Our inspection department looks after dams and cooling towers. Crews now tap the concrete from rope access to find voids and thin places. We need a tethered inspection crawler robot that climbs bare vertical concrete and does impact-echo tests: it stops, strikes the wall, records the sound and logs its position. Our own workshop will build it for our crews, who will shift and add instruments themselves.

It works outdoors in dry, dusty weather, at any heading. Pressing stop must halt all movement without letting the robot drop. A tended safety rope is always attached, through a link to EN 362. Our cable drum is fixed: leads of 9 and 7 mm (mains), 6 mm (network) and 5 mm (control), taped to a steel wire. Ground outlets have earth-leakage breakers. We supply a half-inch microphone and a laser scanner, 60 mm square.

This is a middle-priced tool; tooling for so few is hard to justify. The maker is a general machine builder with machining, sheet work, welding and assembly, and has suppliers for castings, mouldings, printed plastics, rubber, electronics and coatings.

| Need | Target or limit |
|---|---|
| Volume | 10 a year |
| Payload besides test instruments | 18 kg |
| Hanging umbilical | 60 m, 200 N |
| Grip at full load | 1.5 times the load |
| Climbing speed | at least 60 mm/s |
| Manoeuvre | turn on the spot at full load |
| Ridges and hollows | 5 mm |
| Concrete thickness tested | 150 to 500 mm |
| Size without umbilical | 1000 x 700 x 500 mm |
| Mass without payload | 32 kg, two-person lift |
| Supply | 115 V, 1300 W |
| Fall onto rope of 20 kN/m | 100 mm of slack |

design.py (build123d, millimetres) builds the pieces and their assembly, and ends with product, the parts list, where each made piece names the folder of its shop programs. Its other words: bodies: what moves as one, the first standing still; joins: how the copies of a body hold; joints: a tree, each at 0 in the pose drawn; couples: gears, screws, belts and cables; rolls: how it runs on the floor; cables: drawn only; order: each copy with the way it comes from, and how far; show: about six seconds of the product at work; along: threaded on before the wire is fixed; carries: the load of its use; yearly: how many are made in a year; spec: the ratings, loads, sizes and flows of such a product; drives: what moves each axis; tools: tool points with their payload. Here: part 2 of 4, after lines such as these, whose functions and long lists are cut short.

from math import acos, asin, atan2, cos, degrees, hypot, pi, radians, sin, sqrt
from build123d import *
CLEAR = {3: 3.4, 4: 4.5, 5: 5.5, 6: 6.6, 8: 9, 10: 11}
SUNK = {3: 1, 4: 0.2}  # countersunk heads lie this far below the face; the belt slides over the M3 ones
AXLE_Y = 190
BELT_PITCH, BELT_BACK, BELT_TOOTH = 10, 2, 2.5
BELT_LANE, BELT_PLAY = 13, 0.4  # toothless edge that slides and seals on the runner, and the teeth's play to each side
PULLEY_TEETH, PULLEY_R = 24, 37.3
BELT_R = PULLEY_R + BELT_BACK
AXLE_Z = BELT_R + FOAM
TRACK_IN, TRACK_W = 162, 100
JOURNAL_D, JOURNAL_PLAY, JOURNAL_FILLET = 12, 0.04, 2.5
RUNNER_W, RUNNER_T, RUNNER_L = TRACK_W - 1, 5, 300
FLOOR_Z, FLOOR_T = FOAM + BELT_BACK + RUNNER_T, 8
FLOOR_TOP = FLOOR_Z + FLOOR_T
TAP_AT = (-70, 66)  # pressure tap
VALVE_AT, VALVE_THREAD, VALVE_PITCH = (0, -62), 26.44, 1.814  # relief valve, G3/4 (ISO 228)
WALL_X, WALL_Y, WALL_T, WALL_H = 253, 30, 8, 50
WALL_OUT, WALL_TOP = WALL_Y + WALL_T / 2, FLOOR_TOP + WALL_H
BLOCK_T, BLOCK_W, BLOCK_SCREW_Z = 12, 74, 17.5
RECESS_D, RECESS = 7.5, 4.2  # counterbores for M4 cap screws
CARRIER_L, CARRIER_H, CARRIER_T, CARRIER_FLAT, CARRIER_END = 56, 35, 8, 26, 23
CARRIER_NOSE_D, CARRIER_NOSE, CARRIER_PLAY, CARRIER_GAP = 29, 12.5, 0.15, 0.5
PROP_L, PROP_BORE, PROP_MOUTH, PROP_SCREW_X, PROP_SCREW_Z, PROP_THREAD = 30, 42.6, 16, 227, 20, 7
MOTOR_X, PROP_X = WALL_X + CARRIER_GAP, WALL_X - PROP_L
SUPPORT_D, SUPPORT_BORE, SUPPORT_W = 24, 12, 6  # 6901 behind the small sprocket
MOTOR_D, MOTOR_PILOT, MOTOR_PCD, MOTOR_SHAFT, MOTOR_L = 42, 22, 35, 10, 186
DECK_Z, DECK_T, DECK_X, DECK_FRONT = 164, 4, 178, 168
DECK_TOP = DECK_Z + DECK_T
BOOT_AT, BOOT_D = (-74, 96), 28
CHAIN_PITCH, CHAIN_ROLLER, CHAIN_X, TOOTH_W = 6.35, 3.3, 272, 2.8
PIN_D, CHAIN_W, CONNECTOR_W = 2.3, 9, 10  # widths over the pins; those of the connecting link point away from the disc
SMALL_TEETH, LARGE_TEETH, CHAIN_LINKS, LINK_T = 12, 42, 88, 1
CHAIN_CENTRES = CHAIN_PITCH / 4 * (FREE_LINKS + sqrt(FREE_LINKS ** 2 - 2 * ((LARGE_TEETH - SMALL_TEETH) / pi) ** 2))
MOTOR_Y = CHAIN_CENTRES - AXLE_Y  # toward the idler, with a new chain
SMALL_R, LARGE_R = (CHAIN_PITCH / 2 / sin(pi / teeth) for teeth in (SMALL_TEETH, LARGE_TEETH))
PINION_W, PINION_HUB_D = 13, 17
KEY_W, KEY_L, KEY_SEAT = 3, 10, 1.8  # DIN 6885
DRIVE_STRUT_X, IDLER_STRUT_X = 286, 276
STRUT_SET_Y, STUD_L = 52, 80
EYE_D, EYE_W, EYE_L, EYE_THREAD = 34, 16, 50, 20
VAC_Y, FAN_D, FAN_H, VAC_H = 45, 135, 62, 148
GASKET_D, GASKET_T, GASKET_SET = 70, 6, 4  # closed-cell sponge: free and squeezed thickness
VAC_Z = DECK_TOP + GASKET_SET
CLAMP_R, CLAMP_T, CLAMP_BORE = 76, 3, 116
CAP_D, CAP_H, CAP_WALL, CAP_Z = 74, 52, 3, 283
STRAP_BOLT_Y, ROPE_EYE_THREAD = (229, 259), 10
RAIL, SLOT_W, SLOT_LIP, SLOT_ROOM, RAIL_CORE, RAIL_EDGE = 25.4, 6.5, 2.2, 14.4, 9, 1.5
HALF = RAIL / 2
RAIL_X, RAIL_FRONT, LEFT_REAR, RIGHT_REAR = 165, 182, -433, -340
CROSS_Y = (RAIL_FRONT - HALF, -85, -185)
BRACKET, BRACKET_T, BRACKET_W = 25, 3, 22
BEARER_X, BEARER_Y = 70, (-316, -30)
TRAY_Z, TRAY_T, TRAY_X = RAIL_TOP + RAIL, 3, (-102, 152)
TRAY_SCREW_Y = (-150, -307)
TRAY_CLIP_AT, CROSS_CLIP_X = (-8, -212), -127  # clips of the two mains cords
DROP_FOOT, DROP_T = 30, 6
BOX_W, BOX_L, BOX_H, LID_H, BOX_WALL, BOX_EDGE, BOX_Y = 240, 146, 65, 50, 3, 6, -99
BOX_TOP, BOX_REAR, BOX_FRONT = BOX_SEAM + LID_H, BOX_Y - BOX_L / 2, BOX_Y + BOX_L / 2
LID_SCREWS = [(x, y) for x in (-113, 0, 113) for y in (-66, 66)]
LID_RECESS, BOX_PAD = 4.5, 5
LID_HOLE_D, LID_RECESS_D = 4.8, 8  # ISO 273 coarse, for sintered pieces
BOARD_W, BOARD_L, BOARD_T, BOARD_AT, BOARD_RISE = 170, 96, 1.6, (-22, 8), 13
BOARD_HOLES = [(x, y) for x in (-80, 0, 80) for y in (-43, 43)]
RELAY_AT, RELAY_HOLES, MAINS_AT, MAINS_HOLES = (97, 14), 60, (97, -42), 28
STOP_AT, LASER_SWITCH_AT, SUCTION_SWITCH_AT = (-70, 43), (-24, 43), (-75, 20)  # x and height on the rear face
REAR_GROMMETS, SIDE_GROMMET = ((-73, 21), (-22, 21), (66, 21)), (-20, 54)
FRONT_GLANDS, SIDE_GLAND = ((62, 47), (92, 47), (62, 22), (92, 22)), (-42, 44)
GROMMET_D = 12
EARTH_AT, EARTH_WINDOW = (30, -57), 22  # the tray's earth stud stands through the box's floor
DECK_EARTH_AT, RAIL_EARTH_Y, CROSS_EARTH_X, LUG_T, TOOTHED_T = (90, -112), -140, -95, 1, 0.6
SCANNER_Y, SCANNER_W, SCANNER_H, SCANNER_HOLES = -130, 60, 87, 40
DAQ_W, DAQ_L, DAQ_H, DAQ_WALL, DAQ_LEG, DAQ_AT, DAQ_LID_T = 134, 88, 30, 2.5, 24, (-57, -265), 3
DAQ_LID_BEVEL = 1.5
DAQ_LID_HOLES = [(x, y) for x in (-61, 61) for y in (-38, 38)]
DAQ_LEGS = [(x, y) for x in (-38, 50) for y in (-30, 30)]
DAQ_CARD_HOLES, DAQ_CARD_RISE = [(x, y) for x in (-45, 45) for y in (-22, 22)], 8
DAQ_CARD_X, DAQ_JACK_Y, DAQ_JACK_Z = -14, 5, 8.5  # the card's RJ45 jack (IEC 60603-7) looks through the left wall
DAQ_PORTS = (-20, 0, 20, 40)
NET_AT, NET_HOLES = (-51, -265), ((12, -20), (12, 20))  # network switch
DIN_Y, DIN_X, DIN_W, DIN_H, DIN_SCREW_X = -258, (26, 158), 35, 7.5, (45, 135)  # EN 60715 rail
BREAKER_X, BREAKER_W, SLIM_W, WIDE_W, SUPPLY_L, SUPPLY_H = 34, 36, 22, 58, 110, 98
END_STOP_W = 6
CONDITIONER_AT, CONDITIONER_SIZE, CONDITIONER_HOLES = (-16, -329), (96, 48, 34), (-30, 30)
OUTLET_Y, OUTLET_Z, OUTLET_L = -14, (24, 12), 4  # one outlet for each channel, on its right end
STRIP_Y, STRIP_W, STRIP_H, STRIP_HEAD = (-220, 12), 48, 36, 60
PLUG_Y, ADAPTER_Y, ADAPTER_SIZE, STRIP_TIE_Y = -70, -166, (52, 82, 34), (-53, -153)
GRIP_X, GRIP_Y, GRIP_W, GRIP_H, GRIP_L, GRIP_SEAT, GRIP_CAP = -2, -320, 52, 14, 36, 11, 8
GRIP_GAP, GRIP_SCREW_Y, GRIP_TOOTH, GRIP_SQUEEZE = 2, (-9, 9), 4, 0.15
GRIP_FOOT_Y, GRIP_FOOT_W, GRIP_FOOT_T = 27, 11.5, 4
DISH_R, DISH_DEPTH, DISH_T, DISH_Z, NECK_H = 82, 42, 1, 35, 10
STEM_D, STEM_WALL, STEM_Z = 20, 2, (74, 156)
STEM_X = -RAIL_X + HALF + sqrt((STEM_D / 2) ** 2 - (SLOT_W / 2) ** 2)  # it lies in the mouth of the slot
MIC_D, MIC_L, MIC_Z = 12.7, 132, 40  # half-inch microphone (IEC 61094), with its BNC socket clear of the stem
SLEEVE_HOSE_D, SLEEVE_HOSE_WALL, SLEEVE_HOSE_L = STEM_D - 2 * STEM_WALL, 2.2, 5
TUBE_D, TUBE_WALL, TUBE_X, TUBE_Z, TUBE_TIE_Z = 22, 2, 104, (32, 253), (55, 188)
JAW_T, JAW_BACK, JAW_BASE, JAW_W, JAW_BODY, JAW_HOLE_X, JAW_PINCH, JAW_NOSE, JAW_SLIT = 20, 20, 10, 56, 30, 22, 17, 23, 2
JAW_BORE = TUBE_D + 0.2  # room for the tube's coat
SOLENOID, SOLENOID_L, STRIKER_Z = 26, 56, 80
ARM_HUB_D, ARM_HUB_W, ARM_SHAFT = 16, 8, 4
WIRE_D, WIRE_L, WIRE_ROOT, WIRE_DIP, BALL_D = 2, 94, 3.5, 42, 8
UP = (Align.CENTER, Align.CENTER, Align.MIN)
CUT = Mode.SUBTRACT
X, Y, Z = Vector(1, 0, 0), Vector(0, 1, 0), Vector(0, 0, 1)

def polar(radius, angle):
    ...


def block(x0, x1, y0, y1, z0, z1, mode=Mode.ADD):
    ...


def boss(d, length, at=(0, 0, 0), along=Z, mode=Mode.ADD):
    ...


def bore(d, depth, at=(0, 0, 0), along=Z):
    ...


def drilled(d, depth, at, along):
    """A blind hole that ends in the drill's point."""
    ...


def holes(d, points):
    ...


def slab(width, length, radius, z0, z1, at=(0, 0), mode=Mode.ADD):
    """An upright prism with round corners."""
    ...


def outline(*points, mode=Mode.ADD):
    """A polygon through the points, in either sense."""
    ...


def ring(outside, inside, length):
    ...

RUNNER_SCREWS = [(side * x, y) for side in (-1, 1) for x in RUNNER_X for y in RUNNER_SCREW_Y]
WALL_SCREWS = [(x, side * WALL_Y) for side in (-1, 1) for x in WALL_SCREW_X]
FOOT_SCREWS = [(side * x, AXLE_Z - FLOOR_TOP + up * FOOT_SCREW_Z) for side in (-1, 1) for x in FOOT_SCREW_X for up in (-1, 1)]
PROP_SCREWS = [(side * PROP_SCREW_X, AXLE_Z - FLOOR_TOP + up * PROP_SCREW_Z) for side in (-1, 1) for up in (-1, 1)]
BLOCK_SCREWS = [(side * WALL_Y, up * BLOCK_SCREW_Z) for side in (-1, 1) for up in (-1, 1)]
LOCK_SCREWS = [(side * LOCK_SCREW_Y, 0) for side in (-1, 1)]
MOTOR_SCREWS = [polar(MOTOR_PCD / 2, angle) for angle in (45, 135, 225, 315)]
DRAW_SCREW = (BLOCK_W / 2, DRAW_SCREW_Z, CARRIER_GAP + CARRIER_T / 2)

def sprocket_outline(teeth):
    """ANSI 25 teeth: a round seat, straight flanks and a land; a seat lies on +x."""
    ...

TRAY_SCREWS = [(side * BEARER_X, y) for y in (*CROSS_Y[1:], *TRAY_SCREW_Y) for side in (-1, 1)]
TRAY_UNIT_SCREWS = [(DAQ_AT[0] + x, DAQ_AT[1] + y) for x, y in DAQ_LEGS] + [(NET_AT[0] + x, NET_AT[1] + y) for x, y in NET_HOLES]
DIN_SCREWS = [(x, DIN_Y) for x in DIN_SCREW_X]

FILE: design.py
def make_tray():
    with BuildPart() as part:
        with BuildSketch():
            with Locations((sum(TRAY_X) / 2, sum(BEARER_Y) / 2)):
                RectangleRounded(TRAY_X[1] - TRAY_X[0], BEARER_Y[1] - BEARER_Y[0], 5)
            with Locations((BOX_W / 2 - 5, BOX_REAR)):
                RectangleRounded(BOX_L, 2 * BOX_L, 5, align=Align.MIN, mode=CUT)
            with Locations((0, BOX_Y)):
                RectangleRounded(100, 86, 12, mode=CUT)  # lightening window
            holes(CLEAR[5], TRAY_SCREWS + [TRAY_CLIP_AT, (EARTH_AT[0], BOX_Y + EARTH_AT[1])])
            holes(CLEAR[3], TRAY_UNIT_SCREWS)
            holes(CLEAR[4], DIN_SCREWS)
        extrude(amount=TRAY_T)
    return part.part


# Boxes


def make_main_box():
    rear, front, side = -BOX_L / 2, BOX_L / 2, BOX_W / 2
    with BuildPart() as part:
        slab(BOX_W, BOX_L, BOX_EDGE, 0, BOX_H)
        slab(BOX_W - 2 * BOX_WALL, BOX_L - 2 * BOX_WALL, BOX_EDGE - BOX_WALL, BOX_WALL, BOX_H, mode=CUT)
        chamfer(part.faces().sort_by(Axis.Z)[-1].outer_wire().edges(), 0.6)
        for x, y in LID_SCREWS:
            boss(12, BOX_H, (x, y, 0))
            bore(5, 12, (x, y, BOX_H), -Z)
        for x in (-BEARER_X, BEARER_X):
            for y in (CROSS_Y[1], TRAY_SCREW_Y[0]):
                boss(14, BOX_PAD, (x, y - BOX_Y, 0))
                bore(CLEAR[5], BOX_PAD, (x, y - BOX_Y, 0))
        for x, y in BOARD_HOLES:
            boss(8, BOARD_RISE, (BOARD_AT[0] + x, BOARD_AT[1] + y, 0))
            bore(4, 8, (BOARD_AT[0] + x, BOARD_AT[1] + y, BOARD_RISE), -Z)
        for (x, y), pitch in ((RELAY_AT, RELAY_HOLES), (MAINS_AT, MAINS_HOLES)):
            for end in (-1, 1):
                boss(9, BOARD_RISE, (x, y + end * pitch / 2, 0))
                bore(4, 8, (x, y + end * pitch / 2, BOARD_RISE), -Z)
        bore(EARTH_WINDOW, BOX_WALL, (*EARTH_AT, 0))
        bore(16.3, BOX_WALL, (STOP_AT[0], rear, STOP_AT[1]), Y)
        bore(6.3, BOX_WALL, (LASER_SWITCH_AT[0], rear, LASER_SWITCH_AT[1]), Y)
        for x, z in REAR_GROMMETS:
            bore(GROMMET_D, BOX_WALL, (x, rear, z), Y)
        bore(GROMMET_D, BOX_WALL, (-side, *SIDE_GROMMET), X)
        for x, z in FRONT_GLANDS:
            bore(16.4, BOX_WALL, (x, front, z), -Y)
        bore(16.4, BOX_WALL, (side, *SIDE_GLAND), -X)
    return part.part


SCANNER_SCREWS = [(x * SCANNER_HOLES / 2, y * SCANNER_HOLES / 2) for x in (-1, 1) for y in (-1, 1)]


def make_main_lid():
    with BuildPart() as part:
        slab(BOX_W, BOX_L, BOX_EDGE, 0, LID_H)
        fillet(part.edges().group_by(Axis.Z)[-1], 2)
        chamfer(part.edges().group_by(Axis.Z)[0], 0.6)
        slab(BOX_W - 2 * BOX_WALL, BOX_L - 2 * BOX_WALL, BOX_EDGE - BOX_WALL, 0, LID_H - BOX_WALL, mode=CUT)
        for side in (-1, 1):  # tongues that locate the lid in the box
            wall = BOX_W / 2 - BOX_WALL
            block(side * (wall - 2.3), side * wall, 10, 50, 0, 6)
            block(side * (wall - 2.3), side * (wall - 0.6), 10, 50, -3, 0)
        for x, y in LID_SCREWS:
            boss(12, LID_H - BOX_WALL, (x, y, 0))
            bore(LID_HOLE_D, LID_H, (x, y, 0))
            bore(LID_RECESS_D, LID_RECESS, (x, y, LID_H), -Z)
        for x, y in SCANNER_SCREWS:
            bore(CLEAR[3], BOX_WALL, (x, SCANNER_Y - BOX_Y + y, LID_H), -Z)
        bore(6.3, BOX_WALL, (SUCTION_SWITCH_AT[0], -BOX_L / 2, SUCTION_SWITCH_AT[1]), Y)
    return part.part


DAQ_CARD_SCREWS = [(DAQ_CARD_X + x, y) for x, y in DAQ_CARD_HOLES]


def make_acquisition_box():
    """Stands on four legs over the network switch; z = 0 is its underside."""
    with BuildPart() as part:
        slab(DAQ_W, DAQ_L, 4, 0, DAQ_H)
        slab(DAQ_W - 2 * DAQ_WALL, DAQ_L - 2 * DAQ_WALL, 1.5, DAQ_WALL, DAQ_H, mode=CUT)
        for x, y in DAQ_LID_HOLES:
            boss(9, DAQ_H, (x, y, 0))
            bore(4, 8, (x, y, DAQ_H), -Z)
        for x, y in DAQ_CARD_SCREWS:
            boss(8, DAQ_CARD_RISE, (x, y, 0))
            bore(4, 6.5, (x, y, DAQ_CARD_RISE), -Z)
        for x, y in DAQ_LEGS:
            boss(9, DAQ_LEG, (x, y, 0), -Z)
            bore(4, 8, (x, y, -DAQ_LEG))
        for x in DAQ_PORTS:
            boss(10, 2, (x, -DAQ_L / 2, 20), -Y)
            bore(5, DAQ_WALL + 2, (x, -DAQ_L / 2 - 2, 20), Y)
        with Locations((-DAQ_W / 2, DAQ_JACK_Y, DAQ_CARD_RISE + DAQ_JACK_Z)):
            Box(2 * DAQ_WALL, 17, 16, mode=CUT)
    return part.part


def make_clear_lid():
    with BuildPart() as part:
        with BuildSketch():
            RectangleRounded(DAQ_W, DAQ_L, 4)
            holes(CLEAR[3], DAQ_LID_HOLES)
        extrude(amount=DAQ_LID_T)
        chamfer(part.faces().sort_by(Axis.Z)[-1].outer_wire().edges(), DAQ_LID_BEVEL)
    return part.part


GRIP_WAYS = ((-22, 7), (-10.5, 9), (9, 6), (18, 5))  # place across the rail and diameter of each lead of the umbilical


def make_umbilical_grip():
    """A comb with a seat for each lead of the umbilical; its foot has a screw of its own."""
    with BuildPart() as part:
        with BuildSketch(Plane.XZ):
            with Locations((GRIP_X, GRIP_H / 2)):
                RectangleRounded(GRIP_W, GRIP_H, 1.5)
            for x, d in GRIP_WAYS:
                with Locations((x, GRIP_H)):
                    SlotCenterToCenter(2 * (GRIP_H - GRIP_SEAT), d, rotation=90, mode=CUT)
        extrude(amount=GRIP_L / 2, both=True)
        slab(GRIP_FOOT_W, GRIP_FOOT_W + GRIP_FOOT_Y, 3, 0, GRIP_FOOT_T, (0, GRIP_FOOT_Y / 2))
        for y in (*GRIP_SCREW_Y, GRIP_FOOT_Y):
            bore(CLEAR[5], GRIP_H, (0, y, 0))
    return part.part


def make_cord_clamp():
    """Two teeth bite into each lead. It stands clear of the comb, so that its screws set the grip."""
    with BuildPart() as part:
        slab(GRIP_W, GRIP_L, 2, 0, GRIP_CAP, (GRIP_X, 0))
        for y in GRIP_SCREW_Y:
            for x, d in GRIP_WAYS:
                block(x - d / 2 + 0.4, x + d / 2 - 0.4, y - GRIP_TOOTH / 2, y + GRIP_TOOTH / 2, GRIP_SEAT + d * (0.5 - GRIP_SQUEEZE) - GRIP_H - GRIP_GAP, 0)
            bore(CLEAR[5], GRIP_CAP, (0, y, 0))
    return part.part


# Acoustic head and striker

NECK_BLEND, DISH_RIM_R, DISH_RIM_ARC = 3, 4, 40


def dish_line():
    """The reflector's inside, from the foot of its neck to the rim: a paraboloid that opens toward +z, with its rim turned up."""
    neck = STEM_D / 2 + 0.1
    curve = DISH_DEPTH / (DISH_R ** 2 - neck ** 2)
    root, knee = neck + NECK_BLEND, (neck + NECK_BLEND + DISH_R) / 2
    slope = degrees(atan2(2 * curve * root, 1))
    start = Vector(root, NECK_H - NECK_BLEND) + Vector(polar(NECK_BLEND, 90 + slope))
    with BuildLine(mode=Mode.PRIVATE) as line:
        Line((neck, 0), (neck, NECK_H - NECK_BLEND))
        RadiusArc((neck, NECK_H - NECK_BLEND), start, NECK_BLEND)
        bowl = Bezier(start, (knee, start.Y + 2 * curve * root * (knee - start.X)), (DISH_R, NECK_H + DISH_DEPTH))
        JernArc(bowl @ 1, bowl % 1, DISH_RIM_R, DISH_RIM_ARC)
    return line.wire()


def make_reflector():
    inside = dish_line()
    with BuildPart() as part:
        with BuildSketch(Plane.XZ):
            make_face(inside.offset_2d(DISH_T, side=Side.RIGHT, closed=True).edges())
        revolve(axis=Axis.Z)
    return part.part


def make_stem():
    return ring(STEM_D, STEM_D - 2 * STEM_WALL, STEM_Z[1] - STEM_Z[0])


def make_microphone_sleeve():
    """A sponge ring in each end of the stem, squeezed by a quarter (50 kPa); the microphone slides in the pair under about 20 N."""
    return ring(SLEEVE_HOSE_D, SLEEVE_HOSE_D - 2 * SLEEVE_HOSE_WALL, SLEEVE_HOSE_L)


def make_striker_tube():
    return ring(TUBE_D, TUBE_D - 2 * TUBE_WALL, TUBE_Z[1] - TUBE_Z[0])


def clamp_plan():
    base, body, neck = JAW_W / 2, JAW_BODY / 2, JAW_BACK - JAW_BASE
    with BuildSketch(mode=Mode.PRIVATE) as plan:
        right = [(body, -JAW_NOSE), (body, neck), (base, neck), (base, JAW_BACK)]
        outline(*right, *[(-x, y) for x, y in reversed(right)])
        fillet(plan.vertices(), 2.6)
    return plan.sketch


def make_tube_clamp():
    """Slit block; the pinch screw draws it shut on the striker tube."""
    with BuildPart() as part:
        extrude(clamp_plan(), JAW_T / 2, both=True)
        Cylinder(JAW_BORE / 2, JAW_T, mode=CUT)
        block(-JAW_SLIT / 2, JAW_SLIT / 2, -JAW_NOSE, 0, -JAW_T / 2, JAW_T / 2, CUT)
        bore(CLEAR[5], JAW_BODY / 2, (0, -JAW_PINCH, 0), -X)
        bore(5, JAW_BODY / 2, (0, -JAW_PINCH, 0), X)
        for side in (-1, 1):
            bore(CLEAR[5], JAW_BASE, (side * JAW_HOLE_X, JAW_BACK, 0), -Y)
    return part.part


def make_striker_hub():
    with BuildPart() as part:
        Cylinder(ARM_HUB_D / 2, ARM_HUB_W)
        chamfer(part.edges().filter_by(GeomType.CIRCLE).sort_by(Axis.Z)[-1], 0.4)
        Cylinder(ARM_SHAFT / 2, ARM_HUB_W, mode=CUT)
        drilled(WIRE_D + 0.1, ARM_HUB_D / 2 - WIRE_ROOT, (ARM_HUB_D / 2, 0, 0), -X)
        bore(3, ARM_HUB_D / 2, along=-X)
    return part.part


def make_striker_wire():
    with BuildPart() as part:
        boss(WIRE_D, WIRE_L - WIRE_ROOT, along=X)
    return part.part


def make_control_board():
    with BuildPart() as part:
        with BuildSketch():
            Rectangle(BOARD_W, BOARD_L)
            holes(3.2, BOARD_HOLES)
        extrude(amount=BOARD_T)
    return part.part


# Bought fasteners


def hexagon(across, z0, z1, mode=Mode.ADD):
    with BuildSketch(Plane.XY.offset(z0), mode=Mode.PRIVATE) as flats:
        RegularPolygon(across / 2, 6, major_radius=False)
    extrude(flats.sketch, z1 - z0, mode=mode)


def turned(*points):
    """Revolves a half section of (radius, z) points."""
    with BuildSketch(Plane.XZ, mode=Mode.PRIVATE) as section:
        outline(*points)
    revolve(section.sketch, Axis.Z)


def make_button_screw(d, length):
    head, high, key = {3: 5.7, 4: 7.6, 5: 9.5, 6: 10.5, 8: 14}[d], 0.55 * d, {3: 2, 4: 2.5, 5: 3, 6: 4, 8: 5}[d]
    with BuildPart() as part:
        with BuildSketch(Plane.XZ):
            with BuildLine():
                Polyline((0.62 * key, high), (0, high), (0, -length), (d / 2 - 0.4, -length), (d / 2, 0.4 - length), (d / 2, 0), (head / 2, 0), (head / 2, 0.15 * high))
                RadiusArc((head / 2, 0.15 * high), (0.62 * key, high), -0.55 * head)
            make_face()
        revolve(axis=Axis.Z)
        hexagon(key, 0.35 * high, high, CUT)
    return part.part


def make_cap_screw(d, length):
    head = {3: 5.5, 4: 7, 5: 8.5}[d] / 2
    with BuildPart() as part:
        turned((0, -length), (d / 2 - 0.4, -length), (d / 2, 0.4 - length), (d / 2, 0), (head, 0), (head, 0.9 * d), (head - 0.1 * d, d), (0, d))
        hexagon({3: 2.5, 4: 3, 5: 4}[d], 0.45 * d, d, CUT)
    return part.part


def make_countersunk_screw(d, length):
    with BuildPart() as part:
        turned((0, -length), (d / 2 - 0.3, -length), (d / 2, 0.3 - length), (d / 2, -0.62 * d), (1.12 * d, 0), (0, 0))
        hexagon({3: 2, 4: 2.5}[d], -0.44 * d, 0, CUT)
    return part.part


def make_set_screw(d, length):
    with BuildPart() as part:
        turned((0, -length), (d / 2 - 0.4, -length), (d / 2, 0.4 - length), (d / 2, 0), (0, 0))
        hexagon(d / 2, -1.6, 0, CUT)
    return part.part


def make_nut(d, across, high, collar=0):
    corner = across / sqrt(3)
    with BuildPart() as part:
        turned((0, 0), (across / 2 - 0.1, 0), (corner + 0.1, 0.07 * across), (corner + 0.1, high - 0.07 * across), (across / 2 - 0.1, high), (0, high))
        hexagon(across, 0, high, Mode.INTERSECT)
        if collar:
            turned((0, high), (0.47 * across, high), (0.4 * across, high + collar), (0, high + collar))
        bore(d, high + collar)
    return part.part


def make_insert(d, length):
    with BuildPart() as part:
        turned((d / 2, 0), (d / 2 + 0.5, 0), (d / 2 + 0.5, -length), (d / 2, -length))
    return part.part


def make_t_nut():
    """z = 0 is the rail's face, and x runs along the slot."""
    with BuildPart() as part:
        block(-8, 8, -5.2, 5.2, -SLOT_LIP - 3.4, -SLOT_LIP)
        block(-8, 8, -3.1, 3.1, -SLOT_LIP, -0.6)
        bore(5, 6, along=-Z)
    return part.part


def make_stud():
    with BuildPart() as part:
        boss(12, STUD_L, along=-Z)
        chamfer(part.edges().filter_by(GeomType.CIRCLE), 0.6)
    return part.part


def make_gland():
    with BuildPart() as part:
        turned((0, -8), (8, -8), (8, 0), (7.6, 3.5), (7.6, 5.5), (10.6, 5.5), (10.6, 19), (7.6, 25), (0, 25))
        hexagon(19, 0, 3.5)
        bore(9.5, 33, (0, 0, -8))
    return part.part


def make_grommet():
    seat = GROMMET_D / 2
    with BuildPart() as part:
        turned((4.8, 1.2), (seat + 1.2, 1.2), (seat + 1.2, 0), (seat, 0), (seat, -BOX_WALL), (seat + 0.6, -BOX_WALL), (seat - 0.4, -BOX_WALL - 1.5), (4.8, -BOX_WALL - 1.5))
    return part.part


def make_cable_boot():
    seat = BOOT_D / 2
    with BuildPart() as part:
        turned((11, 27), (17, 27), (17, 0), (seat, 0), (seat, -DECK_T), (seat + 0.8, -DECK_T), (seat - 1, -DECK_T - 3), (11, -DECK_T - 3))
        fillet(part.edges().group_by(Axis.Z)[-1], 2.5)
    return part.part


CLIP_T, CLIP_REACH = 0.8, 12


def make_cable_clamp(d):
    """P-clip: its screw is at the origin, and the cord runs along y."""
    with BuildPart() as part:
        with BuildSketch(Plane.XZ):
            outline((-6, 0), (CLIP_REACH, 0), (CLIP_REACH, 2 * CLIP_T), (-6, 2 * CLIP_T))
            with Locations((CLIP_REACH, d / 2 + CLIP_T)):
                Circle(d / 2 + CLIP_T)
                Circle(d / 2 - 0.2, mode=CUT)
        extrude(amount=6, both=True)
        bore(CLEAR[5], 2 * CLIP_T)
    return part.part


def make_earth_lug():
    with BuildPart() as part:
        boss(10, LUG_T)
        block(0, 9, -2, 2, 0, LUG_T)
        boss(4, 12, (8, 0, 0))
        bore(5.3, LUG_T)
        bore(2.5, 6, (8, 0, 12), -Z)
    return part.part


def make_relief_valve():
    """Lets air into the chamber through its side ports; poppet and spring are inside."""
    with BuildPart() as part:
        turned((0, -FLOOR_T), (VALVE_THREAD / 2, -FLOOR_T), (VALVE_THREAD / 2, 0), (15, 0), (15, 36), (8, 40), (8, 48), (0, 48))
        hexagon(32, 0, 9)
        bore(20, FLOOR_T + 10, (0, 0, -FLOOR_T))
        for k in range(6):
            bore(9, 6, (*polar(15, 60 * k), 19), -Vector(polar(1, 60 * k)))
    return part.part


def make_hose_barb():
    with BuildPart() as part:
        turned((0, -6), (2.5, -6), (2.5, 4), (1.7, 4), (1.7, 9), (2.2, 9), (1.5, 13), (0, 13))
        hexagon(8, 0, 4)
        bore(2, 19, (0, 0, -6))
    return part.part


EYE_RING, EYE_BAR, EYE_RISE, EYE_COLLAR, EYE_SHANK = 17.5, 5, 23, 12.5, 20  # M10, the ring of DIN 580
HOOK_WIRE, HOOK_L, HOOK_SWING, GATE_D, GATE_GRIP = 7, 58, 40, 11, 6


def make_eye_bolt():
    with BuildPart() as part:
        turned((0, -EYE_SHANK), (ROPE_EYE_THREAD / 2, -EYE_SHANK), (ROPE_EYE_THREAD / 2, 0), (EYE_COLLAR, 0), (EYE_COLLAR, 5), (EYE_COLLAR - 3, 8), (0, 8))
        with Locations((0, 0, EYE_RISE)):
            Torus(EYE_RING, EYE_BAR, rotation=(90, 0, 0))
    return part.part


STRAIN_RING, STRAIN_BAR, STRAIN_RISE = 10, 3, 14


def make_strain_eye():
    """Takes the umbilical's carrier wire."""
    with BuildPart() as part:
        turned((0, -13), (3, -13), (3, 0), (8, 0), (8, 3), (6, 5), (0, 5))
        with Locations((0, 0, STRAIN_RISE)):
            Torus(STRAIN_RING, STRAIN_BAR, rotation=(90, 0, 0))
    return part.part


HOOK_BACK, HOOK_WIDE, HOOK_SLIM, HOOK_GAP = -EYE_BAR - HOOK_WIRE / 2, 19, 9, 11
HOOK_LEAN = degrees(asin((HOOK_WIDE - HOOK_SLIM) / (HOOK_L - HOOK_WIDE - HOOK_SLIM)))
HOOK_SIDE = (Vector(0, HOOK_BACK + HOOK_WIDE) + Vector(polar(HOOK_WIDE, HOOK_LEAN)), Vector(0, HOOK_BACK + HOOK_L - HOOK_SLIM) + Vector(polar(HOOK_SLIM, HOOK_LEAN)))
GATE_WAY = (HOOK_SIDE[1] - HOOK_SIDE[0]).normalized()
GATE_AT = HOOK_SIDE[0] + GATE_WAY * (GATE_GRIP + 1)


def make_snap_hook():
    """Pear-shaped. Its gate screws onto both ends of the wire and closes the ring; the origin is the middle of the eye's bar."""
    a, b = HOOK_SIDE
    with BuildPart() as part:
        with BuildLine() as path:
            Line(GATE_AT + GATE_WAY * HOOK_GAP, b)
            ThreePointArc(b, (0, HOOK_BACK + HOOK_L), (-b.X, b.Y))
            Line((-b.X, b.Y), (-a.X, a.Y))
            ThreePointArc((-a.X, a.Y), (0, HOOK_BACK), a)
            Line(a, GATE_AT)
        with BuildSketch(Plane(origin=GATE_AT + GATE_WAY * HOOK_GAP, z_dir=GATE_WAY)):
            Circle(HOOK_WIRE / 2)
        sweep(path=path.wire())
    return part.part


def make_hook_gate():
    return ring(GATE_D, HOOK_WIRE, HOOK_GAP + 2 * GATE_GRIP)


# Bought drive parts


def make_rod_end():
    """The bore lies along z, and the shank points to -y; its ball swivels, but is drawn in one with it"""
    with BuildPart() as part:
        Cylinder(EYE_D / 2, 12)
        fillet(part.edges().filter_by(GeomType.CIRCLE), 2)
        boss(17.5, EYE_L - 22, (0, -22, 0), -Y)
        with Locations(Plane(origin=(0, -22, 0), z_dir=Y)):
            Cone(8.75, 5.5, 9, align=UP)
        with BuildSketch(Plane.XZ.offset(EYE_L)):
            RegularPolygon(9.5, 6, major_radius=False)
        extrude(amount=-6.5)
        Cylinder(8, EYE_W)
        Cylinder(JOURNAL_D / 2, EYE_W, mode=CUT)
        bore(12, EYE_THREAD + 2, (0, -EYE_L, 0), Y)
    return part.part


def make_gearmotor():
    """Planetary head, motor, brake and encoder, with the socket on its tail."""
    with BuildPart() as part:
        turned((0, 2), (MOTOR_PILOT / 2 - 0.02, 2), (MOTOR_PILOT / 2 - 0.02, 0), (MOTOR_D / 2, 0), (MOTOR_D / 2, -62), (20, -63), (20, -144), (18, -144), (18, -146),
               (20.5, -146), (20.5, -170), (17, -171), (17, -MOTOR_L + 6), (6, -MOTOR_L + 6), (6, -MOTOR_L), (0, -MOTOR_L))
        bore(12.06, 26, (0, 0, 2), -Z)
        for x, y in MOTOR_SCREWS:
            bore(4, 10, (x, y, 0), -Z)
    return part.part


PINION_SEAT = CHAIN_X - TOOTH_W / 2 - MOTOR_X
SHAFT_END = PINION_SEAT + PINION_W - 0.3


def make_key():
    """Drawn where it lies in the gearmotor's shaft."""
    with BuildPart() as part:
        with Locations(((MOTOR_SHAFT + KEY_W) / 2 - KEY_SEAT, 0, PINION_SEAT + PINION_W / 2)):
            Box(KEY_W, KEY_W, KEY_L)
    return part.part


def make_gearmotor_shaft():
    with BuildPart() as part:
        turned((0, -24), (SUPPORT_BORE / 2, -24), (SUPPORT_BORE / 2, PINION_SEAT),
               (MOTOR_SHAFT / 2 - 0.01, PINION_SEAT), (MOTOR_SHAFT / 2 - 0.01, SHAFT_END - 0.4), (MOTOR_SHAFT / 2 - 0.4, SHAFT_END), (0, SHAFT_END))
        add(make_key(), mode=CUT)
        bore(4, 10, (0, 0, SHAFT_END), -Z)
    return part.part


def make_small_sprocket():
    with BuildPart() as part:
        extrude(sprocket_outline(SMALL_TEETH), TOOTH_W, dir=Z)
        boss(PINION_HUB_D, PINION_W)
        bore(MOTOR_SHAFT, PINION_W)
        block(0, MOTOR_SHAFT / 2 + 1.4, -KEY_W / 2, KEY_W / 2, 0, PINION_W, CUT)
    return part.part


def chain_pins():
    """88 pins round the small sprocket, at the origin, and the large one on +x."""
    leave, links = 90 + degrees(asin((LARGE_R - SMALL_R) / CHAIN_CENTRES)), 31
    last, first = 11 * 360 / LARGE_TEETH, 4 * 360 / SMALL_TEETH
    large = lambda angle: Vector(CHAIN_CENTRES, 0) + Vector(polar(LARGE_R, angle))
    small = lambda angle: Vector(polar(SMALL_R, angle))
    run = small(leave) - large(leave)
    before, after = LARGE_R * radians(leave - last), SMALL_R * radians(first - leave)
    upper = [large(k * 360 / LARGE_TEETH) for k in range(12)]
    upper += [large(leave) + run.normalized() * (k * (before + run.length + after) / links - before) for k in range(1, links)]
    upper += [small(k * 360 / SMALL_TEETH) for k in (4, 5, 6)]
    return upper + [Vector(p.X, -p.Y) for p in upper[-2:0:-1]]


def make_chain():
    pins = chain_pins()
    links = list(zip(pins, pins[1:] + pins[:1]))
    with BuildPart() as part:
        for odd, high, levels in ((0, 5.8, (1.6, -1.6 - LINK_T)), (1, 5, (1.6 + LINK_T, -1.6 - 2 * LINK_T))):
            with BuildSketch(*[Plane.XY.offset(z) for z in levels]):
                with Locations(*[Location((a + b) / 2, degrees(atan2((b - a).Y, (b - a).X))) for a, b in links[odd::2]]):
                    SlotCenterToCenter(CHAIN_PITCH, high)
            extrude(amount=LINK_T)
        for d, reach in ((CHAIN_ROLLER, 1.6), (PIN_D, CHAIN_W / 2)):
            with BuildSketch():
                with Locations(*pins):
                    Circle(d / 2)
            extrude(amount=reach, both=True)
        for pin in links[25]:
            boss(PIN_D, CONNECTOR_W - CHAIN_W, pin - Z * CHAIN_W / 2, -Z)
    return part.part


def make_belt():
    """Endless T10 belt, centred on z = 0."""
    straight = [Location((x, 0), side * 90) for x in range(-AXLE_Y + BELT_PITCH, AXLE_Y, BELT_PITCH) for side in (-1, 1)]
    wrapped = [Location((end * AXLE_Y, 0), 90 - end * k * 360 / PULLEY_TEETH) for end in (-1, 1) for k in range(PULLEY_TEETH // 2 + 1)]
    with BuildPart() as part:
        with BuildSketch():
            SlotCenterToCenter(2 * AXLE_Y, 2 * BELT_R)
            SlotCenterToCenter(2 * AXLE_Y, 2 * PULLEY_R, mode=CUT)
        extrude(amount=TRACK_W / 2, both=True)
        with BuildSketch():
            with Locations(*straight, *wrapped):
                outline((PULLEY_R - BELT_TOOTH, -1.75), (PULLEY_R + 0.5, -2.8), (PULLEY_R + 0.5, 2.8), (PULLEY_R - BELT_TOOTH, 1.75))
        extrude(amount=TRACK_W / 2 - BELT_LANE, both=True)
    return part.part


CAP_SEAT = CAP_Z - VAC_Z
BLOWER_PLUG_AT, SENSOR_AT = (-20, 42, 116), (-8, 42, 88)


def make_suction_motor():
    """Two-stage bypass motor: fan shell with exhaust slots, stator, end bracket and brush holders."""
    with BuildPart() as part:
        boss(FAN_D, FAN_H)
        fillet(part.edges().filter_by(GeomType.CIRCLE), 3)
        bore(FAN_D - 6, FAN_H - 6, (0, 0, 3))
        bore(30, 3)
        with PolarLocations(FAN_D / 2, 18):
            with Locations((0, 0, FAN_H - 9)):
                Box(10, 13, 4, mode=CUT)
        turned((0, FAN_H), (CLAMP_BORE / 2 - 0.5, FAN_H), (CLAMP_BORE / 2 - 0.5, FAN_H + 4), (44, FAN_H + 9), (0, FAN_H + 9))
        slab(80, 62, 20, FAN_H, 98)
        slab(100, 34, 4, FAN_H, 101)
        for side in (-1, 1):
            with BuildSketch(Plane.YZ.offset(side * 50)):
                outline((-12, 74), (-1, 74), (-12, 94))
                outline((12, 74), (12, 94), (-3, 94))
            extrude(amount=-side * 8, mode=CUT)
            block(side * 30, side * 47, -7, 7, 101, 111)
        boss(CAP_D, CAP_SEAT - 98, (0, 0, 98))
        boss(CAP_D - 2 * CAP_WALL - 0.1, 15, (0, 0, CAP_SEAT))
        x, y, z = BLOWER_PLUG_AT
        block(x - 9, x + 9, 20, y + 7, 99, CAP_SEAT - 1)
        block(x - 9, x + 9, y - 6, y + 7, CAP_SEAT - 1, z)
        block(x - 6, x + 6, y - 3, y + 3, z - 6, z, CUT)
        x, y, z = SENSOR_AT
        block(x - 8, x, 25, y + 11, z - 11, z + 11)
        bore(16, 8, SENSOR_AT, -X)
        bore(10.06, VAC_H, (0, 0, 10))
        for side in (-1, 1):
            bore(3, 10, (0, side * CAP_D / 2, CAP_SEAT + 8), Y * -side)
    return part.part


def make_suction_rotor():
    """Shaft with two impellers and the cooling fan."""
    with BuildPart() as part:
        boss(10, VAC_H - 8, (0, 0, 8))
        for z, radius, vanes, high in ((20, 60, 7, 10), (44, 60, 7, 10), (VAC_H - 10, 30, 9, -10)):
            boss(2 * radius, 1.5, (0, 0, z))
            with BuildSketch(Plane.XY.offset(z)):
                with PolarLocations(0.64 * radius, vanes):
                    Rectangle(0.65 * radius, 1.2, rotation=30)
            extrude(amount=-high)
    return part.part


def make_blower_plug():
    with BuildPart() as part:
        slab(17, 11, 1.5, 0, 22)
        block(-6, 6, -3.015, 3.015, -6, 0)  # a push fit in its header
        for z in (6, 11, 16):
            bore(3, 2, (-8.5, 0, z), X)
    return part.part


def make_vacuum_sensor():
    with BuildPart() as part:
        turned((0, -6), (5, -6), (5, 0), (8, 0), (8, 8), (9.5, 8), (9.5, 11), (8, 11), (8, 13), (9.5, 13), (9.5, 16), (8, 16), (8, 24), (4, 24), (4, 38), (2, 38), (2, 46), (0, 46))
        hexagon(17, 22, 30)
    return part.part


def make_solenoid():
    """Rotary solenoid with its return spring and rubber stop inside; y = 0 is its mounting face."""
    with BuildPart() as part:
        block(-SOLENOID_L, 0, 0, SOLENOID, -SOLENOID / 2, SOLENOID / 2)
        fillet(part.edges().filter_by(Axis.X), 3)
        block(0, JAW_W / 2, 0, 8, -JAW_T / 2, JAW_T / 2)
        bore(ARM_SHAFT + 0.04, 26, (-SOLENOID_L, SOLENOID / 2, 0), X)
        for side in (-1, 1):
            bore(5, 8, (side * JAW_HOLE_X, 0, 0), Y)
    return part.part


def make_solenoid_shaft():
    with BuildPart() as part:
        boss(ARM_SHAFT - 0.02, 36, (0, 0, 5), -Z)
        block(-ARM_SHAFT, 0.5 - ARM_SHAFT / 2, -2, 2, -4, 5, CUT)
    return part.part


def make_striker_ball():
    with BuildPart() as part:
        Sphere(BALL_D / 2)
        bore(WIRE_D + 0.1, BALL_D, along=-X)
    return part.part


# Bought instruments and electrics

WINDOW_TOP, RIM_H = 70, 7


def make_scanner():
    half = SCANNER_W / 2
    with BuildPart() as part:
        slab(SCANNER_W, SCANNER_W, 3, 0, 43)
        chamfer(part.edges().group_by(Axis.Z)[-1], 2)
        slab(SCANNER_W + 1, SCANNER_W + 1, 3, 19, 20, mode=CUT)  # seam above the base
        slab(SCANNER_W - 1.2, SCANNER_W - 1.2, 2.4, 19, 20)
        block(-half, half, 12, half, 22, 43, CUT)
        turned((0, 22), (26.5, 22), (26.5, 38), (23.5, WINDOW_TOP), (0, WINDOW_TOP))
        block(-14, 14, -half, -half + 0.6, 24, 38, CUT)
        for side in (-1, 1):
            block(side * half, side * (half - 0.6), -11, -10, 0, 43, CUT)  # seam of the rear cover
        block(-half, 0.6 - half, -7, 9, 24, 38, CUT)  # recess for the type plate
        bore(34, 26, (0, 0, WINDOW_TOP), -Z)
        bore(6.06, 40, (0, 0, WINDOW_TOP), -Z)
        for x in (-22, -12):
            boss(8, 6, (x, half, 12), Y)
        for x, y in SCANNER_SCREWS:
            bore(3, 7, (x, y, 0))
    return part.part


def scanner_head(width):
    """Square at the rear, round toward the field of view."""
    with BuildSketch(mode=Mode.PRIVATE) as plan:
        Rectangle(width, width)
        fillet(plan.vertices().group_by(Axis.Y)[0], 13)
        fillet(plan.vertices().group_by(Axis.Y)[-1], 6)
    return plan.sketch


def make_scanner_frame():
    with BuildPart() as part:
        extrude(scanner_head(58), RIM_H)
        chamfer(part.edges().group_by(Axis.Z)[0], 2)
    return part.part


def make_scanner_cover():
    high = SCANNER_H - WINDOW_TOP - RIM_H
    with BuildPart() as part:
        extrude(scanner_head(53), high - 1)
        chamfer(part.edges().group_by(Axis.Z)[-1], 2.5)
        slab(24, 36, 2, high - 1, high)
        for x, y in SCANNER_SCREWS:
            bore(5, 3, (0.95 * x, 0.95 * y, high), -Z)
    return part.part


def make_scanner_mirror():
    with BuildPart() as part:
        boss(20, 23, (0, 0, 45))
        split(bisect_by=Plane(origin=(0, 0, 57), z_dir=(0, 1, 1)), keep=Keep.BOTTOM)
        boss(6, 15, (0, 0, 30))
    return part.part

def make_toggle_switch():
    with BuildPart() as part:
        block(-5, 5, -0.4, 0.4, -18.1, -13)
        block(-6.5, 6.5, -4, 4, -13, -3)
        turned((0, -3), (3, -3), (3, 5), (1.35, 5), (1.6, 13.5), (0.9, 14.7), (0, 14.7))
    return part.part


def make_stop_switch():
    with BuildPart() as part:
        turned((0, -28), (8, -28), (8, 0), (10, 0), (10, 5), (8.5, 7), (0, 7))
    return part.part


def make_stop_knob():
    with BuildPart() as part:
        boss(13, 7, (0, 0, 7))
        fillet(part.edges().group_by(Axis.Z)[-1], 2)
    return part.part


def flanged_unit(width, length, high, pitch):
    slab(width, length, 2, 0, high)
    slab(12, pitch + 9, 3, 0, 3)
    for end in (-1, 1):
        bore(CLEAR[3], 3, (0, end * pitch / 2, 0))


def make_relay():
    with BuildPart() as part:
        flanged_unit(32, 50, 34, RELAY_HOLES)
        for x in (-9, 9):
            for y in (-18, 0, 18):
                block(x - 3.15, x + 3.15, y - 0.4, y + 0.4, 34, 43)  # 6.3 mm tabs
    return part.part


def make_mains_block():
    with BuildPart() as part:
        flanged_unit(26, 19, 17, MAINS_HOLES)
        for x in (-8, 0, 8):
            for y in (-5, 5):  # in and out; the fuse lies between the live pair
                bore(4, 4, (x, y, 17), -Z)
    return part.part


RJ45_W, RJ45_H, RJ45_DEPTH = 11.7, 8, 14


def make_network_plug():
    """z = 0 is the jack's face."""
    with BuildPart() as part:
        block(-RJ45_W / 2, RJ45_W / 2, -RJ45_H / 2 - 0.015, RJ45_H / 2 + 0.015, -RJ45_DEPTH, 7)
        slab(14, 11, 2, 6, 14)
        boss(7, 18)
    return part.part


def make_acquisition_card():
    with BuildPart() as part:
        slab(100, 56, 2, 0, 1.6)
        block(-50, -30, DAQ_JACK_Y - 8, DAQ_JACK_Y + 8, 1.6, 15)
        with Locations((-50, DAQ_JACK_Y, DAQ_JACK_Z)):
            Box(2 * RJ45_DEPTH, RJ45_W, RJ45_H, mode=CUT)
        block(-26, 40, -28, -20, 1.6, 14)
        block(-8, 12, -6, 14, 1.6, 4)
        block(20, 34, 0, 14, 1.6, 4)
        for x, y in DAQ_CARD_HOLES:
            bore(3.2, 1.6, (x, y, 0))
    return part.part


NET_SIZE, NET_PORTS = (76, 70, 22), (-17, 0, 17)


def make_network_switch():
    with BuildPart() as part:
        slab(*NET_SIZE[:2], 2, 0, NET_SIZE[2])
        for y in NET_PORTS:
            block(-NET_SIZE[0] / 2, 6 - NET_SIZE[0] / 2, y - 6, y + 6, 6, 16, CUT)
        for x, y in NET_HOLES:
            bore(3, 7, (x, y, 0))
    return part.part


def make_din_rail():
    right = [(13.5, 0), (13.5, DIN_H - 1), (DIN_W / 2, DIN_H - 1), (DIN_W / 2, DIN_H), (12.5, DIN_H), (12.5, 1)]
    with BuildPart() as part:
        with BuildSketch(Plane.YZ.offset(DIN_X[0])):
            outline(*right, *[(-y, z) for y, z in reversed(right)])
        extrude(amount=DIN_X[1] - DIN_X[0])
        for x in DIN_SCREW_X:
            bore(CLEAR[4], 1, (x, 0, 0))
    return part.part


def din_clip(width):
    """The claws that grip the rail's flanges; z = 0 is the rail's top."""
    block(0, width, -DIN_W / 2, DIN_W / 2, -1, 0, CUT)
    block(0, width, 1.5 - DIN_W / 2, DIN_W / 2 - 1.5, -4, 0, CUT)


def make_end_stop():
    with BuildPart() as part:
        block(0, END_STOP_W, -22, 22, -4, 24)
        fillet(part.edges().filter_by(Axis.X), 2)
        din_clip(END_STOP_W)
    return part.part


def make_breaker():
    with BuildPart() as part:
        block(0, BREAKER_W, -42, 42, -4, 42)
        block(0, BREAKER_W, -22.5, 22.5, 42, 66)
        fillet(part.edges().filter_by(Axis.X), 1.5)
        block(BREAKER_W / 2 - 0.4, BREAKER_W / 2 + 0.4, -43, 43, 40, 67, CUT)
        block(2, BREAKER_W - 2, -12, -5, 66, 74)
        for x in (9, 27):
            for y in (-32, 32):
                bore(7, 5, (x, y, 42), -Z)
                block(x - 4, x + 4, y * 1.2, y * 1.4, 14, 24, CUT)
        din_clip(BREAKER_W)
    return part.part


SUPPLY_PLUG_Y = 36


def supply(width):
    with BuildPart() as part:
        block(0, width, -SUPPLY_L / 2, SUPPLY_L / 2, -4, SUPPLY_H)
        fillet(part.edges().filter_by(Axis.Y), 1.5)
        columns = int((width - 6) // 6.5)
        vents = [(width / 2 + (c - (columns - 1) / 2) * 6.5, 6 + r * 8 + c % 2 * 4) for c in range(columns) for r in range(10)]
        with BuildSketch(Plane.XZ, mode=Mode.PRIVATE) as grid:
            with Locations(*vents):
                Circle(2.6)
        for side in (-1, 1):
            extrude(Pos(0, side * SUPPLY_L / 2, 0) * grid.sketch, 8, dir=Y * -side, mode=CUT)
            block(width / 2 - 6, width / 2 + 6, side * SUPPLY_PLUG_Y - 3, side * SUPPLY_PLUG_Y + 3, SUPPLY_H - 6, SUPPLY_H, CUT)
        din_clip(width)
    return part.part


def make_slim_supply():
    return supply(SLIM_W)


def make_wide_supply():
    return supply(WIDE_W)


def make_supply_plug(ways):
    with BuildPart() as part:
        slab(5 * ways + 1, 12, 1, 0, 4 + ways)
        block(-6, 6, -3.015, 3.015, -6, 0)  # a push fit in its header
        for k in range(ways):
            bore(3.2, 3, ((k - (ways - 1) / 2) * 5, 0, 4 + ways), -Z)
    return part.part


METER_AT, METER_D, METER_DEPTH = (4, 3), 26, 14


def make_conditioner():
    width, length, high = CONDITIONER_SIZE
    with BuildPart() as part:
        slab(width, length, 3, 0, high)
        slab(width - 6, length - 5, 1.5, high - 1, high, mode=CUT)
        bore(METER_D + 6, METER_DEPTH, (*METER_AT, high), -Z)
        for y in (-11, 11):
            boss(9.6, 10, (-width / 2, y, 22), -X)  # BNC sockets
        for z in OUTLET_Z:
            boss(6.35, OUTLET_L, (width / 2, OUTLET_Y, z), X)  # SMB outlets
        bore(10, 3, (-14, -length / 2, 22), Y)
        for x in CONDITIONER_HOLES:
            bore(4, 8, (x, 0, 0))
    return part.part


def make_conditioner_panel():
    width, length, high = CONDITIONER_SIZE
    with BuildPart() as part:
        slab(width - 6, length - 5, 1.5, high - 1, high)
        bore(METER_D, METER_DEPTH, (*METER_AT, high), -Z)
    return part.part


def make_conditioner_meter():
    high = CONDITIONER_SIZE[2]
    with BuildPart() as part:
        slab(42, 32, 2, high, high + 7, METER_AT)
        boss(METER_D, METER_DEPTH, (*METER_AT, high), -Z)
        boss(METER_D + 5, 3, (*METER_AT, high - 1), -Z)  # ring nut behind the panel
        slab(30, 16, 1, high + 6, high + 7, (4, -1), CUT)
    return part.part


def make_bnc_plug():
    with BuildPart() as part:
        turned((4.8, -7), (7.2, -7), (7.2, 5), (5, 5), (5, 11), (3.2, 12), (3.2, 18), (0, 18), (0, 0), (4.8, 0))
    return part.part


def blades(at, down, across, mode=Mode.ADD):
    """The two blades of a NEMA 5-15 plug, or their slots."""
    with Locations(Plane(origin=at, x_dir=across, z_dir=down)):
        with Locations((-6.35, 0), (6.35, 0)):
            Box(1.5 if mode == CUT else 1.53, 6.4, 14, align=UP, mode=mode)


def make_power_strip():
    """Its underside is z = 0; y is the robot's."""
    rear, front = STRIP_Y
    with BuildPart() as part:
        block(-STRIP_W / 2, STRIP_W / 2, rear, front - 20, 0, STRIP_H)
        fillet(part.edges(), 10)
        for z in (12, 19):  # seams of the end cap
            block(-STRIP_W / 2, STRIP_W / 2, rear, rear + 20, z, z + 1, CUT)
            slab(STRIP_W - 1.6, 40, 9.2, z, z + 1, (0, rear + 20.8))
        with BuildSketch(Plane.YZ.offset(-STRIP_W / 2 - 2)):  # raised face of the side outlet
            with Locations((ADAPTER_Y - 8, STRIP_H / 2 + 1)):
                RectangleRounded(30, 24, 3)
        extrude(amount=8)
        with BuildPart() as head:
            block(-STRIP_W / 2 - 3, STRIP_W / 2 + 3, front - STRIP_HEAD, front, 0, STRIP_H + 3)
            fillet(head.edges(), 8)
        block(-13, 13, -23, -9, STRIP_H - 1, STRIP_H + 3, CUT)
        bore(2, 18, (0, -25, STRIP_H + 0.8), Y)
        for y in (PLUG_Y, PLUG_Y - 32, ADAPTER_Y):
            blades((0, y, STRIP_H), -Z, Y, CUT)
            bore(5, 14, (-12, y, STRIP_H), -Z)
        blades((-STRIP_W / 2 - 2, ADAPTER_Y - 8, 22), X, Y, CUT)
        bore(5, 10, (-STRIP_W / 2 - 2, ADAPTER_Y - 8, 12), X)
        boss(11, 8, (0, front, 18), Y)
    return part.part


def make_strip_rocker():
    with BuildPart() as part:
        with BuildSketch(Plane.XZ.offset(16)):
            outline((-13, STRIP_H - 1), (13, STRIP_H - 1), (13, STRIP_H + 4), (0, STRIP_H + 4), (-13, STRIP_H + 7))
        extrude(amount=7, both=True)
        boss(2, 18, (0, -25, STRIP_H + 0.8), Y)
    return part.part


def make_mains_plug():
    with BuildPart() as part:
        for z, width, length in ((0, 22, 26), (16, 21, 25), (24, 13, 14), (34, 10, 10.5)):
            with BuildSketch(Plane.XY.offset(z)):
                RectangleRounded(width, length, 4.5)
        loft(ruled=True)
        for z in (26, 29, 32):  # ribs of the strain relief
            boss(13.5, 1.5, (0, 0, z))
        block(-2.5, 2.5, -16, -5, 22, 25)  # cord hook
        block(-2.5, 2.5, -16, -13.5, 25, 31)
        blades((0, 0, 0), -Z, Y)
    return part.part


def make_adapter():
    width, length, high = ADAPTER_SIZE
    with BuildPart() as part:
        Box(width, length, high, align=UP)
        fillet(part.edges(), 3)
        slab(width + 1, length + 1, 3, 12.6, 13.4, mode=CUT)  # seam of the two shells
        slab(width - 1, length - 1, 2.5, 12.6, 13.4)
        boss(8, 12, (4, -length / 2, 13), -Y)
        for out in (0, 3.5, 7):  # ribs of the strain relief
            boss(11, 2, (4, -length / 2 - out, 13), -Y)
        slab(38, 19, 1.5, high - 0.4, high, (0, 27), CUT)  # recess for the rating plate
        blades((0, 0, 0), -Z, Y)
    return part.part


def cable_tie(corners, width, head):
    """A strap drawn round rounded corners (x, y, radius), listed counter-clockwise; its head is centred on the point head."""
    def hull(grow, mode):
        touch = []
        for (x0, y0, r0), (x1, y1, r1) in zip(corners, corners[1:] + corners[:1]):
            out = degrees(atan2(y1 - y0, x1 - x0) - acos((r0 - r1) / hypot(x1 - x0, y1 - y0)))
            touch.append((Vector(x0, y0) + Vector(polar(r0 + grow, out)), Vector(x1, y1) + Vector(polar(r1 + grow, out))))
        with BuildLine(mode=Mode.PRIVATE) as line:
            for (a, b), (c, _) in zip(touch, touch[1:] + touch[:1]):
                Line(a, b)
                TangentArc(b, c, tangent=b - a)
        make_face(line.edges(), mode=mode)

    with BuildPart() as part:
        with BuildSketch():
            hull(1.2, Mode.ADD)
            with Locations(head):
                RectangleRounded(6, 6, 1)
            hull(0, CUT)
        extrude(amount=width / 2, both=True)
    return part.part


def box_corners(width, y0, y1, radius):
    """Lower right, upper right, upper left and lower left corner of a rounded box."""
    x = width / 2 - radius
    return [(x, y0 + radius, radius), (x, y1 - radius, radius), (-x, y1 - radius, radius), (-x, y0 + radius, radius)]


def make_strip_tie():
    rail_corners = box_corners(RAIL, -RAIL, 0, RAIL_EDGE)
    return cable_tie([rail_corners[0], *box_corners(STRIP_W, 0, STRIP_H, 10), rail_corners[3]], 4.8, (-HALF - 4, -RAIL + 3))


def make_adapter_tie():
    rail_corners, strip = box_corners(RAIL, -RAIL, 0, RAIL_EDGE), box_corners(STRIP_W, 0, STRIP_H, 10)
    top = STRIP_H + ADAPTER_SIZE[2]
    return cable_tie([rail_corners[0], strip[0], *box_corners(ADAPTER_SIZE[0], STRIP_H, top, 3), strip[3], rail_corners[3]], 4.8, (-21, top + 3))


def make_stem_tie():
    bar, leg = box_corners(RAIL, -HALF, HALF, RAIL_EDGE), (-HALF - DROP_T, BRACKET_W / 2)
    return cable_tie([bar[0], (STEM_X + RAIL_X, 0, STEM_D / 2), bar[1], bar[2], (*leg, 0.05), (leg[0], -leg[1], 0.05), bar[3]], 3.6, (4, -HALF - 3))


def make_tube_tie():
    with BuildPart() as part:
        Cylinder(TUBE_D / 2 + 1, 2.5)
        block(-TUBE_D / 2 - 4.5, -TUBE_D / 2, -2.3, 2.3, -2.3, 2.3)
        Cylinder(TUBE_D / 2, 5, mode=CUT)
    return part.part


def make_hose_clip():
    neck = STEM_D / 2 + 0.1 + DISH_T
    with BuildPart() as part:
        Cylinder(neck + 0.7, 6)
        block(-neck - 7, -neck, -6, 6, -3, 3)
        boss(5.5, 5, (-neck - 3.8, -6, 0), -Y)
        Cylinder(neck, 6, mode=CUT)
    return part.part


def make_microphone():
    with BuildPart() as part:
        turned((0, 0), (6.6, 0), (6.6, 8), (MIC_D / 2, 8), (MIC_D / 2, MIC_L - 12), (4.8, MIC_L - 12), (4.8, MIC_L), (0, MIC_L))
    return part.part


def make_reference_microphone():
    """Hears the motors' noise, which is then taken out of the record."""
    with BuildPart() as part:
        block(7, 34, -9, 9, -11, 11)
        fillet(part.edges().filter_by(Axis.X), 1.5)
        Cylinder(STEM_D / 2, 22, mode=CUT)
        bore(6, 2, (34, 0, 0), -X)
    return part.part


# Where each copy lies, in the order of assembly
# Every screw in metal that has no lock nut is set with thread locker; only the joins that rely on it are listed

PLACES, JOINS = {}, []
HALF_TURN = Rot(0, 0, 180)


def put(piece, *places):
    """Adds copies of a piece, and gives their names."""
    known = PLACES.setdefault(piece, [])
    known.extend(places)
    return [f"{piece}-{n + 1}" for n in range(len(known) - len(places), len(known))]


def aim(at, up=Z, x=None):
    """A place with the piece's z along up, and its x along x."""
    return Plane(origin=at, z_dir=up, x_dir=x or (X if abs(up.X) < 0.5 else Y)).location


def twice(*places):
    """The running gear repeats after half a turn about the middle."""
    return [*places, *[HALF_TURN * place for place in places]]


def step(copies, way=Z, travel=40):
    return {"put": copies, "from": [round(v, 4) for v in way], "travel": travel}


def aside(name, steps, way=Z, travel=100):
    """A group that is built on the bench, and then brought in."""
    return [{"group": name, "steps": steps}, step(["@" + name], way, travel)]


def join(copies, others, how):
    JOINS.extend([copy, others[k * len(others) // len(copies)], how] for k, copy in enumerate(copies))


def inserts(size, owner, points, up=Z):
    names = put(f"Insert M{size}", *[aim(point, up) for point in points])
    join(names, owner, "press")  # knurled inserts, melted in
    return step(names, up, 80)


def slot_bolts(points, out, along, grip, screw):
    """T-nuts in a rail's slot, and their screws through a part that is grip thick."""
    return put("T-nut", *[aim(point, out, along) for point in points]), put(screw, *[aim(Vector(point) + out * grip, out) for point in points])


def earthed(places, way):
    """An earth lug on each place, over a toothed washer that bites through the coat."""
    return [step(put("Toothed washer M5", *places), way), step(put("Earth lug", *[place * Pos(0, 0, TOOTHED_T) for place in places]), way)]


# Cross walls with their struts and props, chamber plate and runners
plate = put("Chamber plate", Pos(0, 0, FLOOR_Z))
ORDER = [{"put": plate}]
ENDS = (("front", Location(), 1), ("rear", HALF_TURN, -1))
BAYS = twice(aim((-WALL_X, 0, AXLE_Z), -X, -Y))
walls, prop_screws = [], []
for end, turn, sign in ENDS:
    walls.append(aside(f"{end} wall", [
        {"put": put("Cross wall", turn * aim((0, WALL_Y, FLOOR_TOP), -Y))},
        step(put("Drive strut", turn * aim((-DRIVE_STRUT_X, WALL_OUT, AXLE_Z), -Z, -X)) + put("Idler strut", turn * Pos(IDLER_STRUT_X, WALL_OUT, AXLE_Z)), Y * sign),
        step(put("Countersunk screw M4x16", *[turn * aim((x, WALL_OUT - WALL_T + SUNK[4], FLOOR_TOP + z), -Y) for x, z in FOOT_SCREWS]), Y * -sign)], Y * sign))
    prop_screws.append(step(put("Cap screw M4x14", *[turn * aim((x, WALL_OUT, FLOOR_TOP + z), Y) for x, z in PROP_SCREWS]), Y * sign))
ORDER += [walls[0][0], walls[1][0], *aside("motor bay", [
    {"put": ["@front wall"]}, step(put("Wall prop", *[bay * Pos(0, 0, -PROP_L) for bay in BAYS]), -Y), prop_screws[0], walls[1][1], prop_screws[1]])]
ORDER += [step(put("Countersunk screw M4x20", *[aim((x, y, FLOOR_Z + SUNK[4]), -Z) for x, y in WALL_SCREWS]), -Z),
          step(put("Runner", *[Pos(side * (TRACK_IN + TRACK_W / 2), 0, FLOOR_Z - RUNNER_T) for side in (-1, 1)]), -Z),
          step(put("Countersunk screw M3x10", *[aim((x, y, FLOOR_Z - RUNNER_T + SUNK[3]), -Z) for x, y in RUNNER_SCREWS]), -Z)]

# Gearmotors. The chain is set with the chain on: the two lock screws beside the sprocket are eased, and the draw screw pulls the carrier toward the idler,
# 3.3 mm further as the chain wears. Block, prop and struts stay tight
BODIES = {"chassis": []}
for side, bay, sign in zip(("left", "right"), BAYS, (-1, 1)):
    face, out = bay * Pos(MOTOR_Y, 0, CARRIER_GAP), X * sign
    motor, shaft = put("Gearmotor", face), put("Gearmotor shaft", face)
    pinion, washer = put("Small sprocket", face * Pos(0, 0, PINION_SEAT)), put("Washer M4", face * Pos(0, 0, PINION_SEAT + PINION_W))
    keeper = put("Button screw M4x10", face * Pos(0, 0, PINION_SEAT + PINION_W + 1))
    join(keeper, shaft, "glue")  # thread locker
    carrier, key = put("Motor carrier", face), put("Key", face)
    outer, inner = (put(f"Support {race} ring", face * Pos(0, 0, CARRIER_NOSE - SUPPORT_W)) for race in ("outer", "inner"))
    join(outer, carrier, "press")
    locks = [bay * Pos(MOTOR_Y + x, y, BLOCK_T) for x, y in LOCK_SCREWS]
    BODIES[f"{side} sprocket"] = shaft + inner + key + pinion + washer + keeper
    ORDER += aside(f"{side} drive", [
        {"put": carrier}, step(outer + inner, out), step(motor + shaft, -out),
        step(put("Cap screw M4x12", *[face * Pos(x, y, CARRIER_T - RECESS) for x, y in MOTOR_SCREWS]), out),
        step(put("Motor block", bay), out), step(put("Washer M5", *locks), out), step(put("Button screw M5x12", *[lock * Pos(0, 0, 1) for lock in locks]), out),
        step(put("Button screw M4x14", bay * aim(DRAW_SCREW, X)), Y * sign),
        step(key, Y * sign), step(pinion, out), step(washer, out), step(keeper, out)], out, 250)
    ORDER += [step(put("Cap screw M4x16", *[bay * Pos(x, y, BLOCK_T - RECESS) for x, y in BLOCK_SCREWS]), out)]
duct = put("Duct", Pos(0, 0, FLOOR_TOP))
gaskets = put("Gasket", Pos(0, VAC_Y, DECK_Z - GASKET_T), Pos(0, VAC_Y, DECK_TOP))
join(gaskets[:1], duct, "glue")  # adhesive-backed
barb, valve = put("Hose barb", Pos(*TAP_AT, FLOOR_TOP)), put("Relief valve", Pos(*VALVE_AT, FLOOR_TOP))
partitions = put("Partition", *twice(Pos(0, 0, FLOOR_TOP)))
join(duct + barb + valve + partitions, plate, "glue")  # bedded in polyurethane sealant
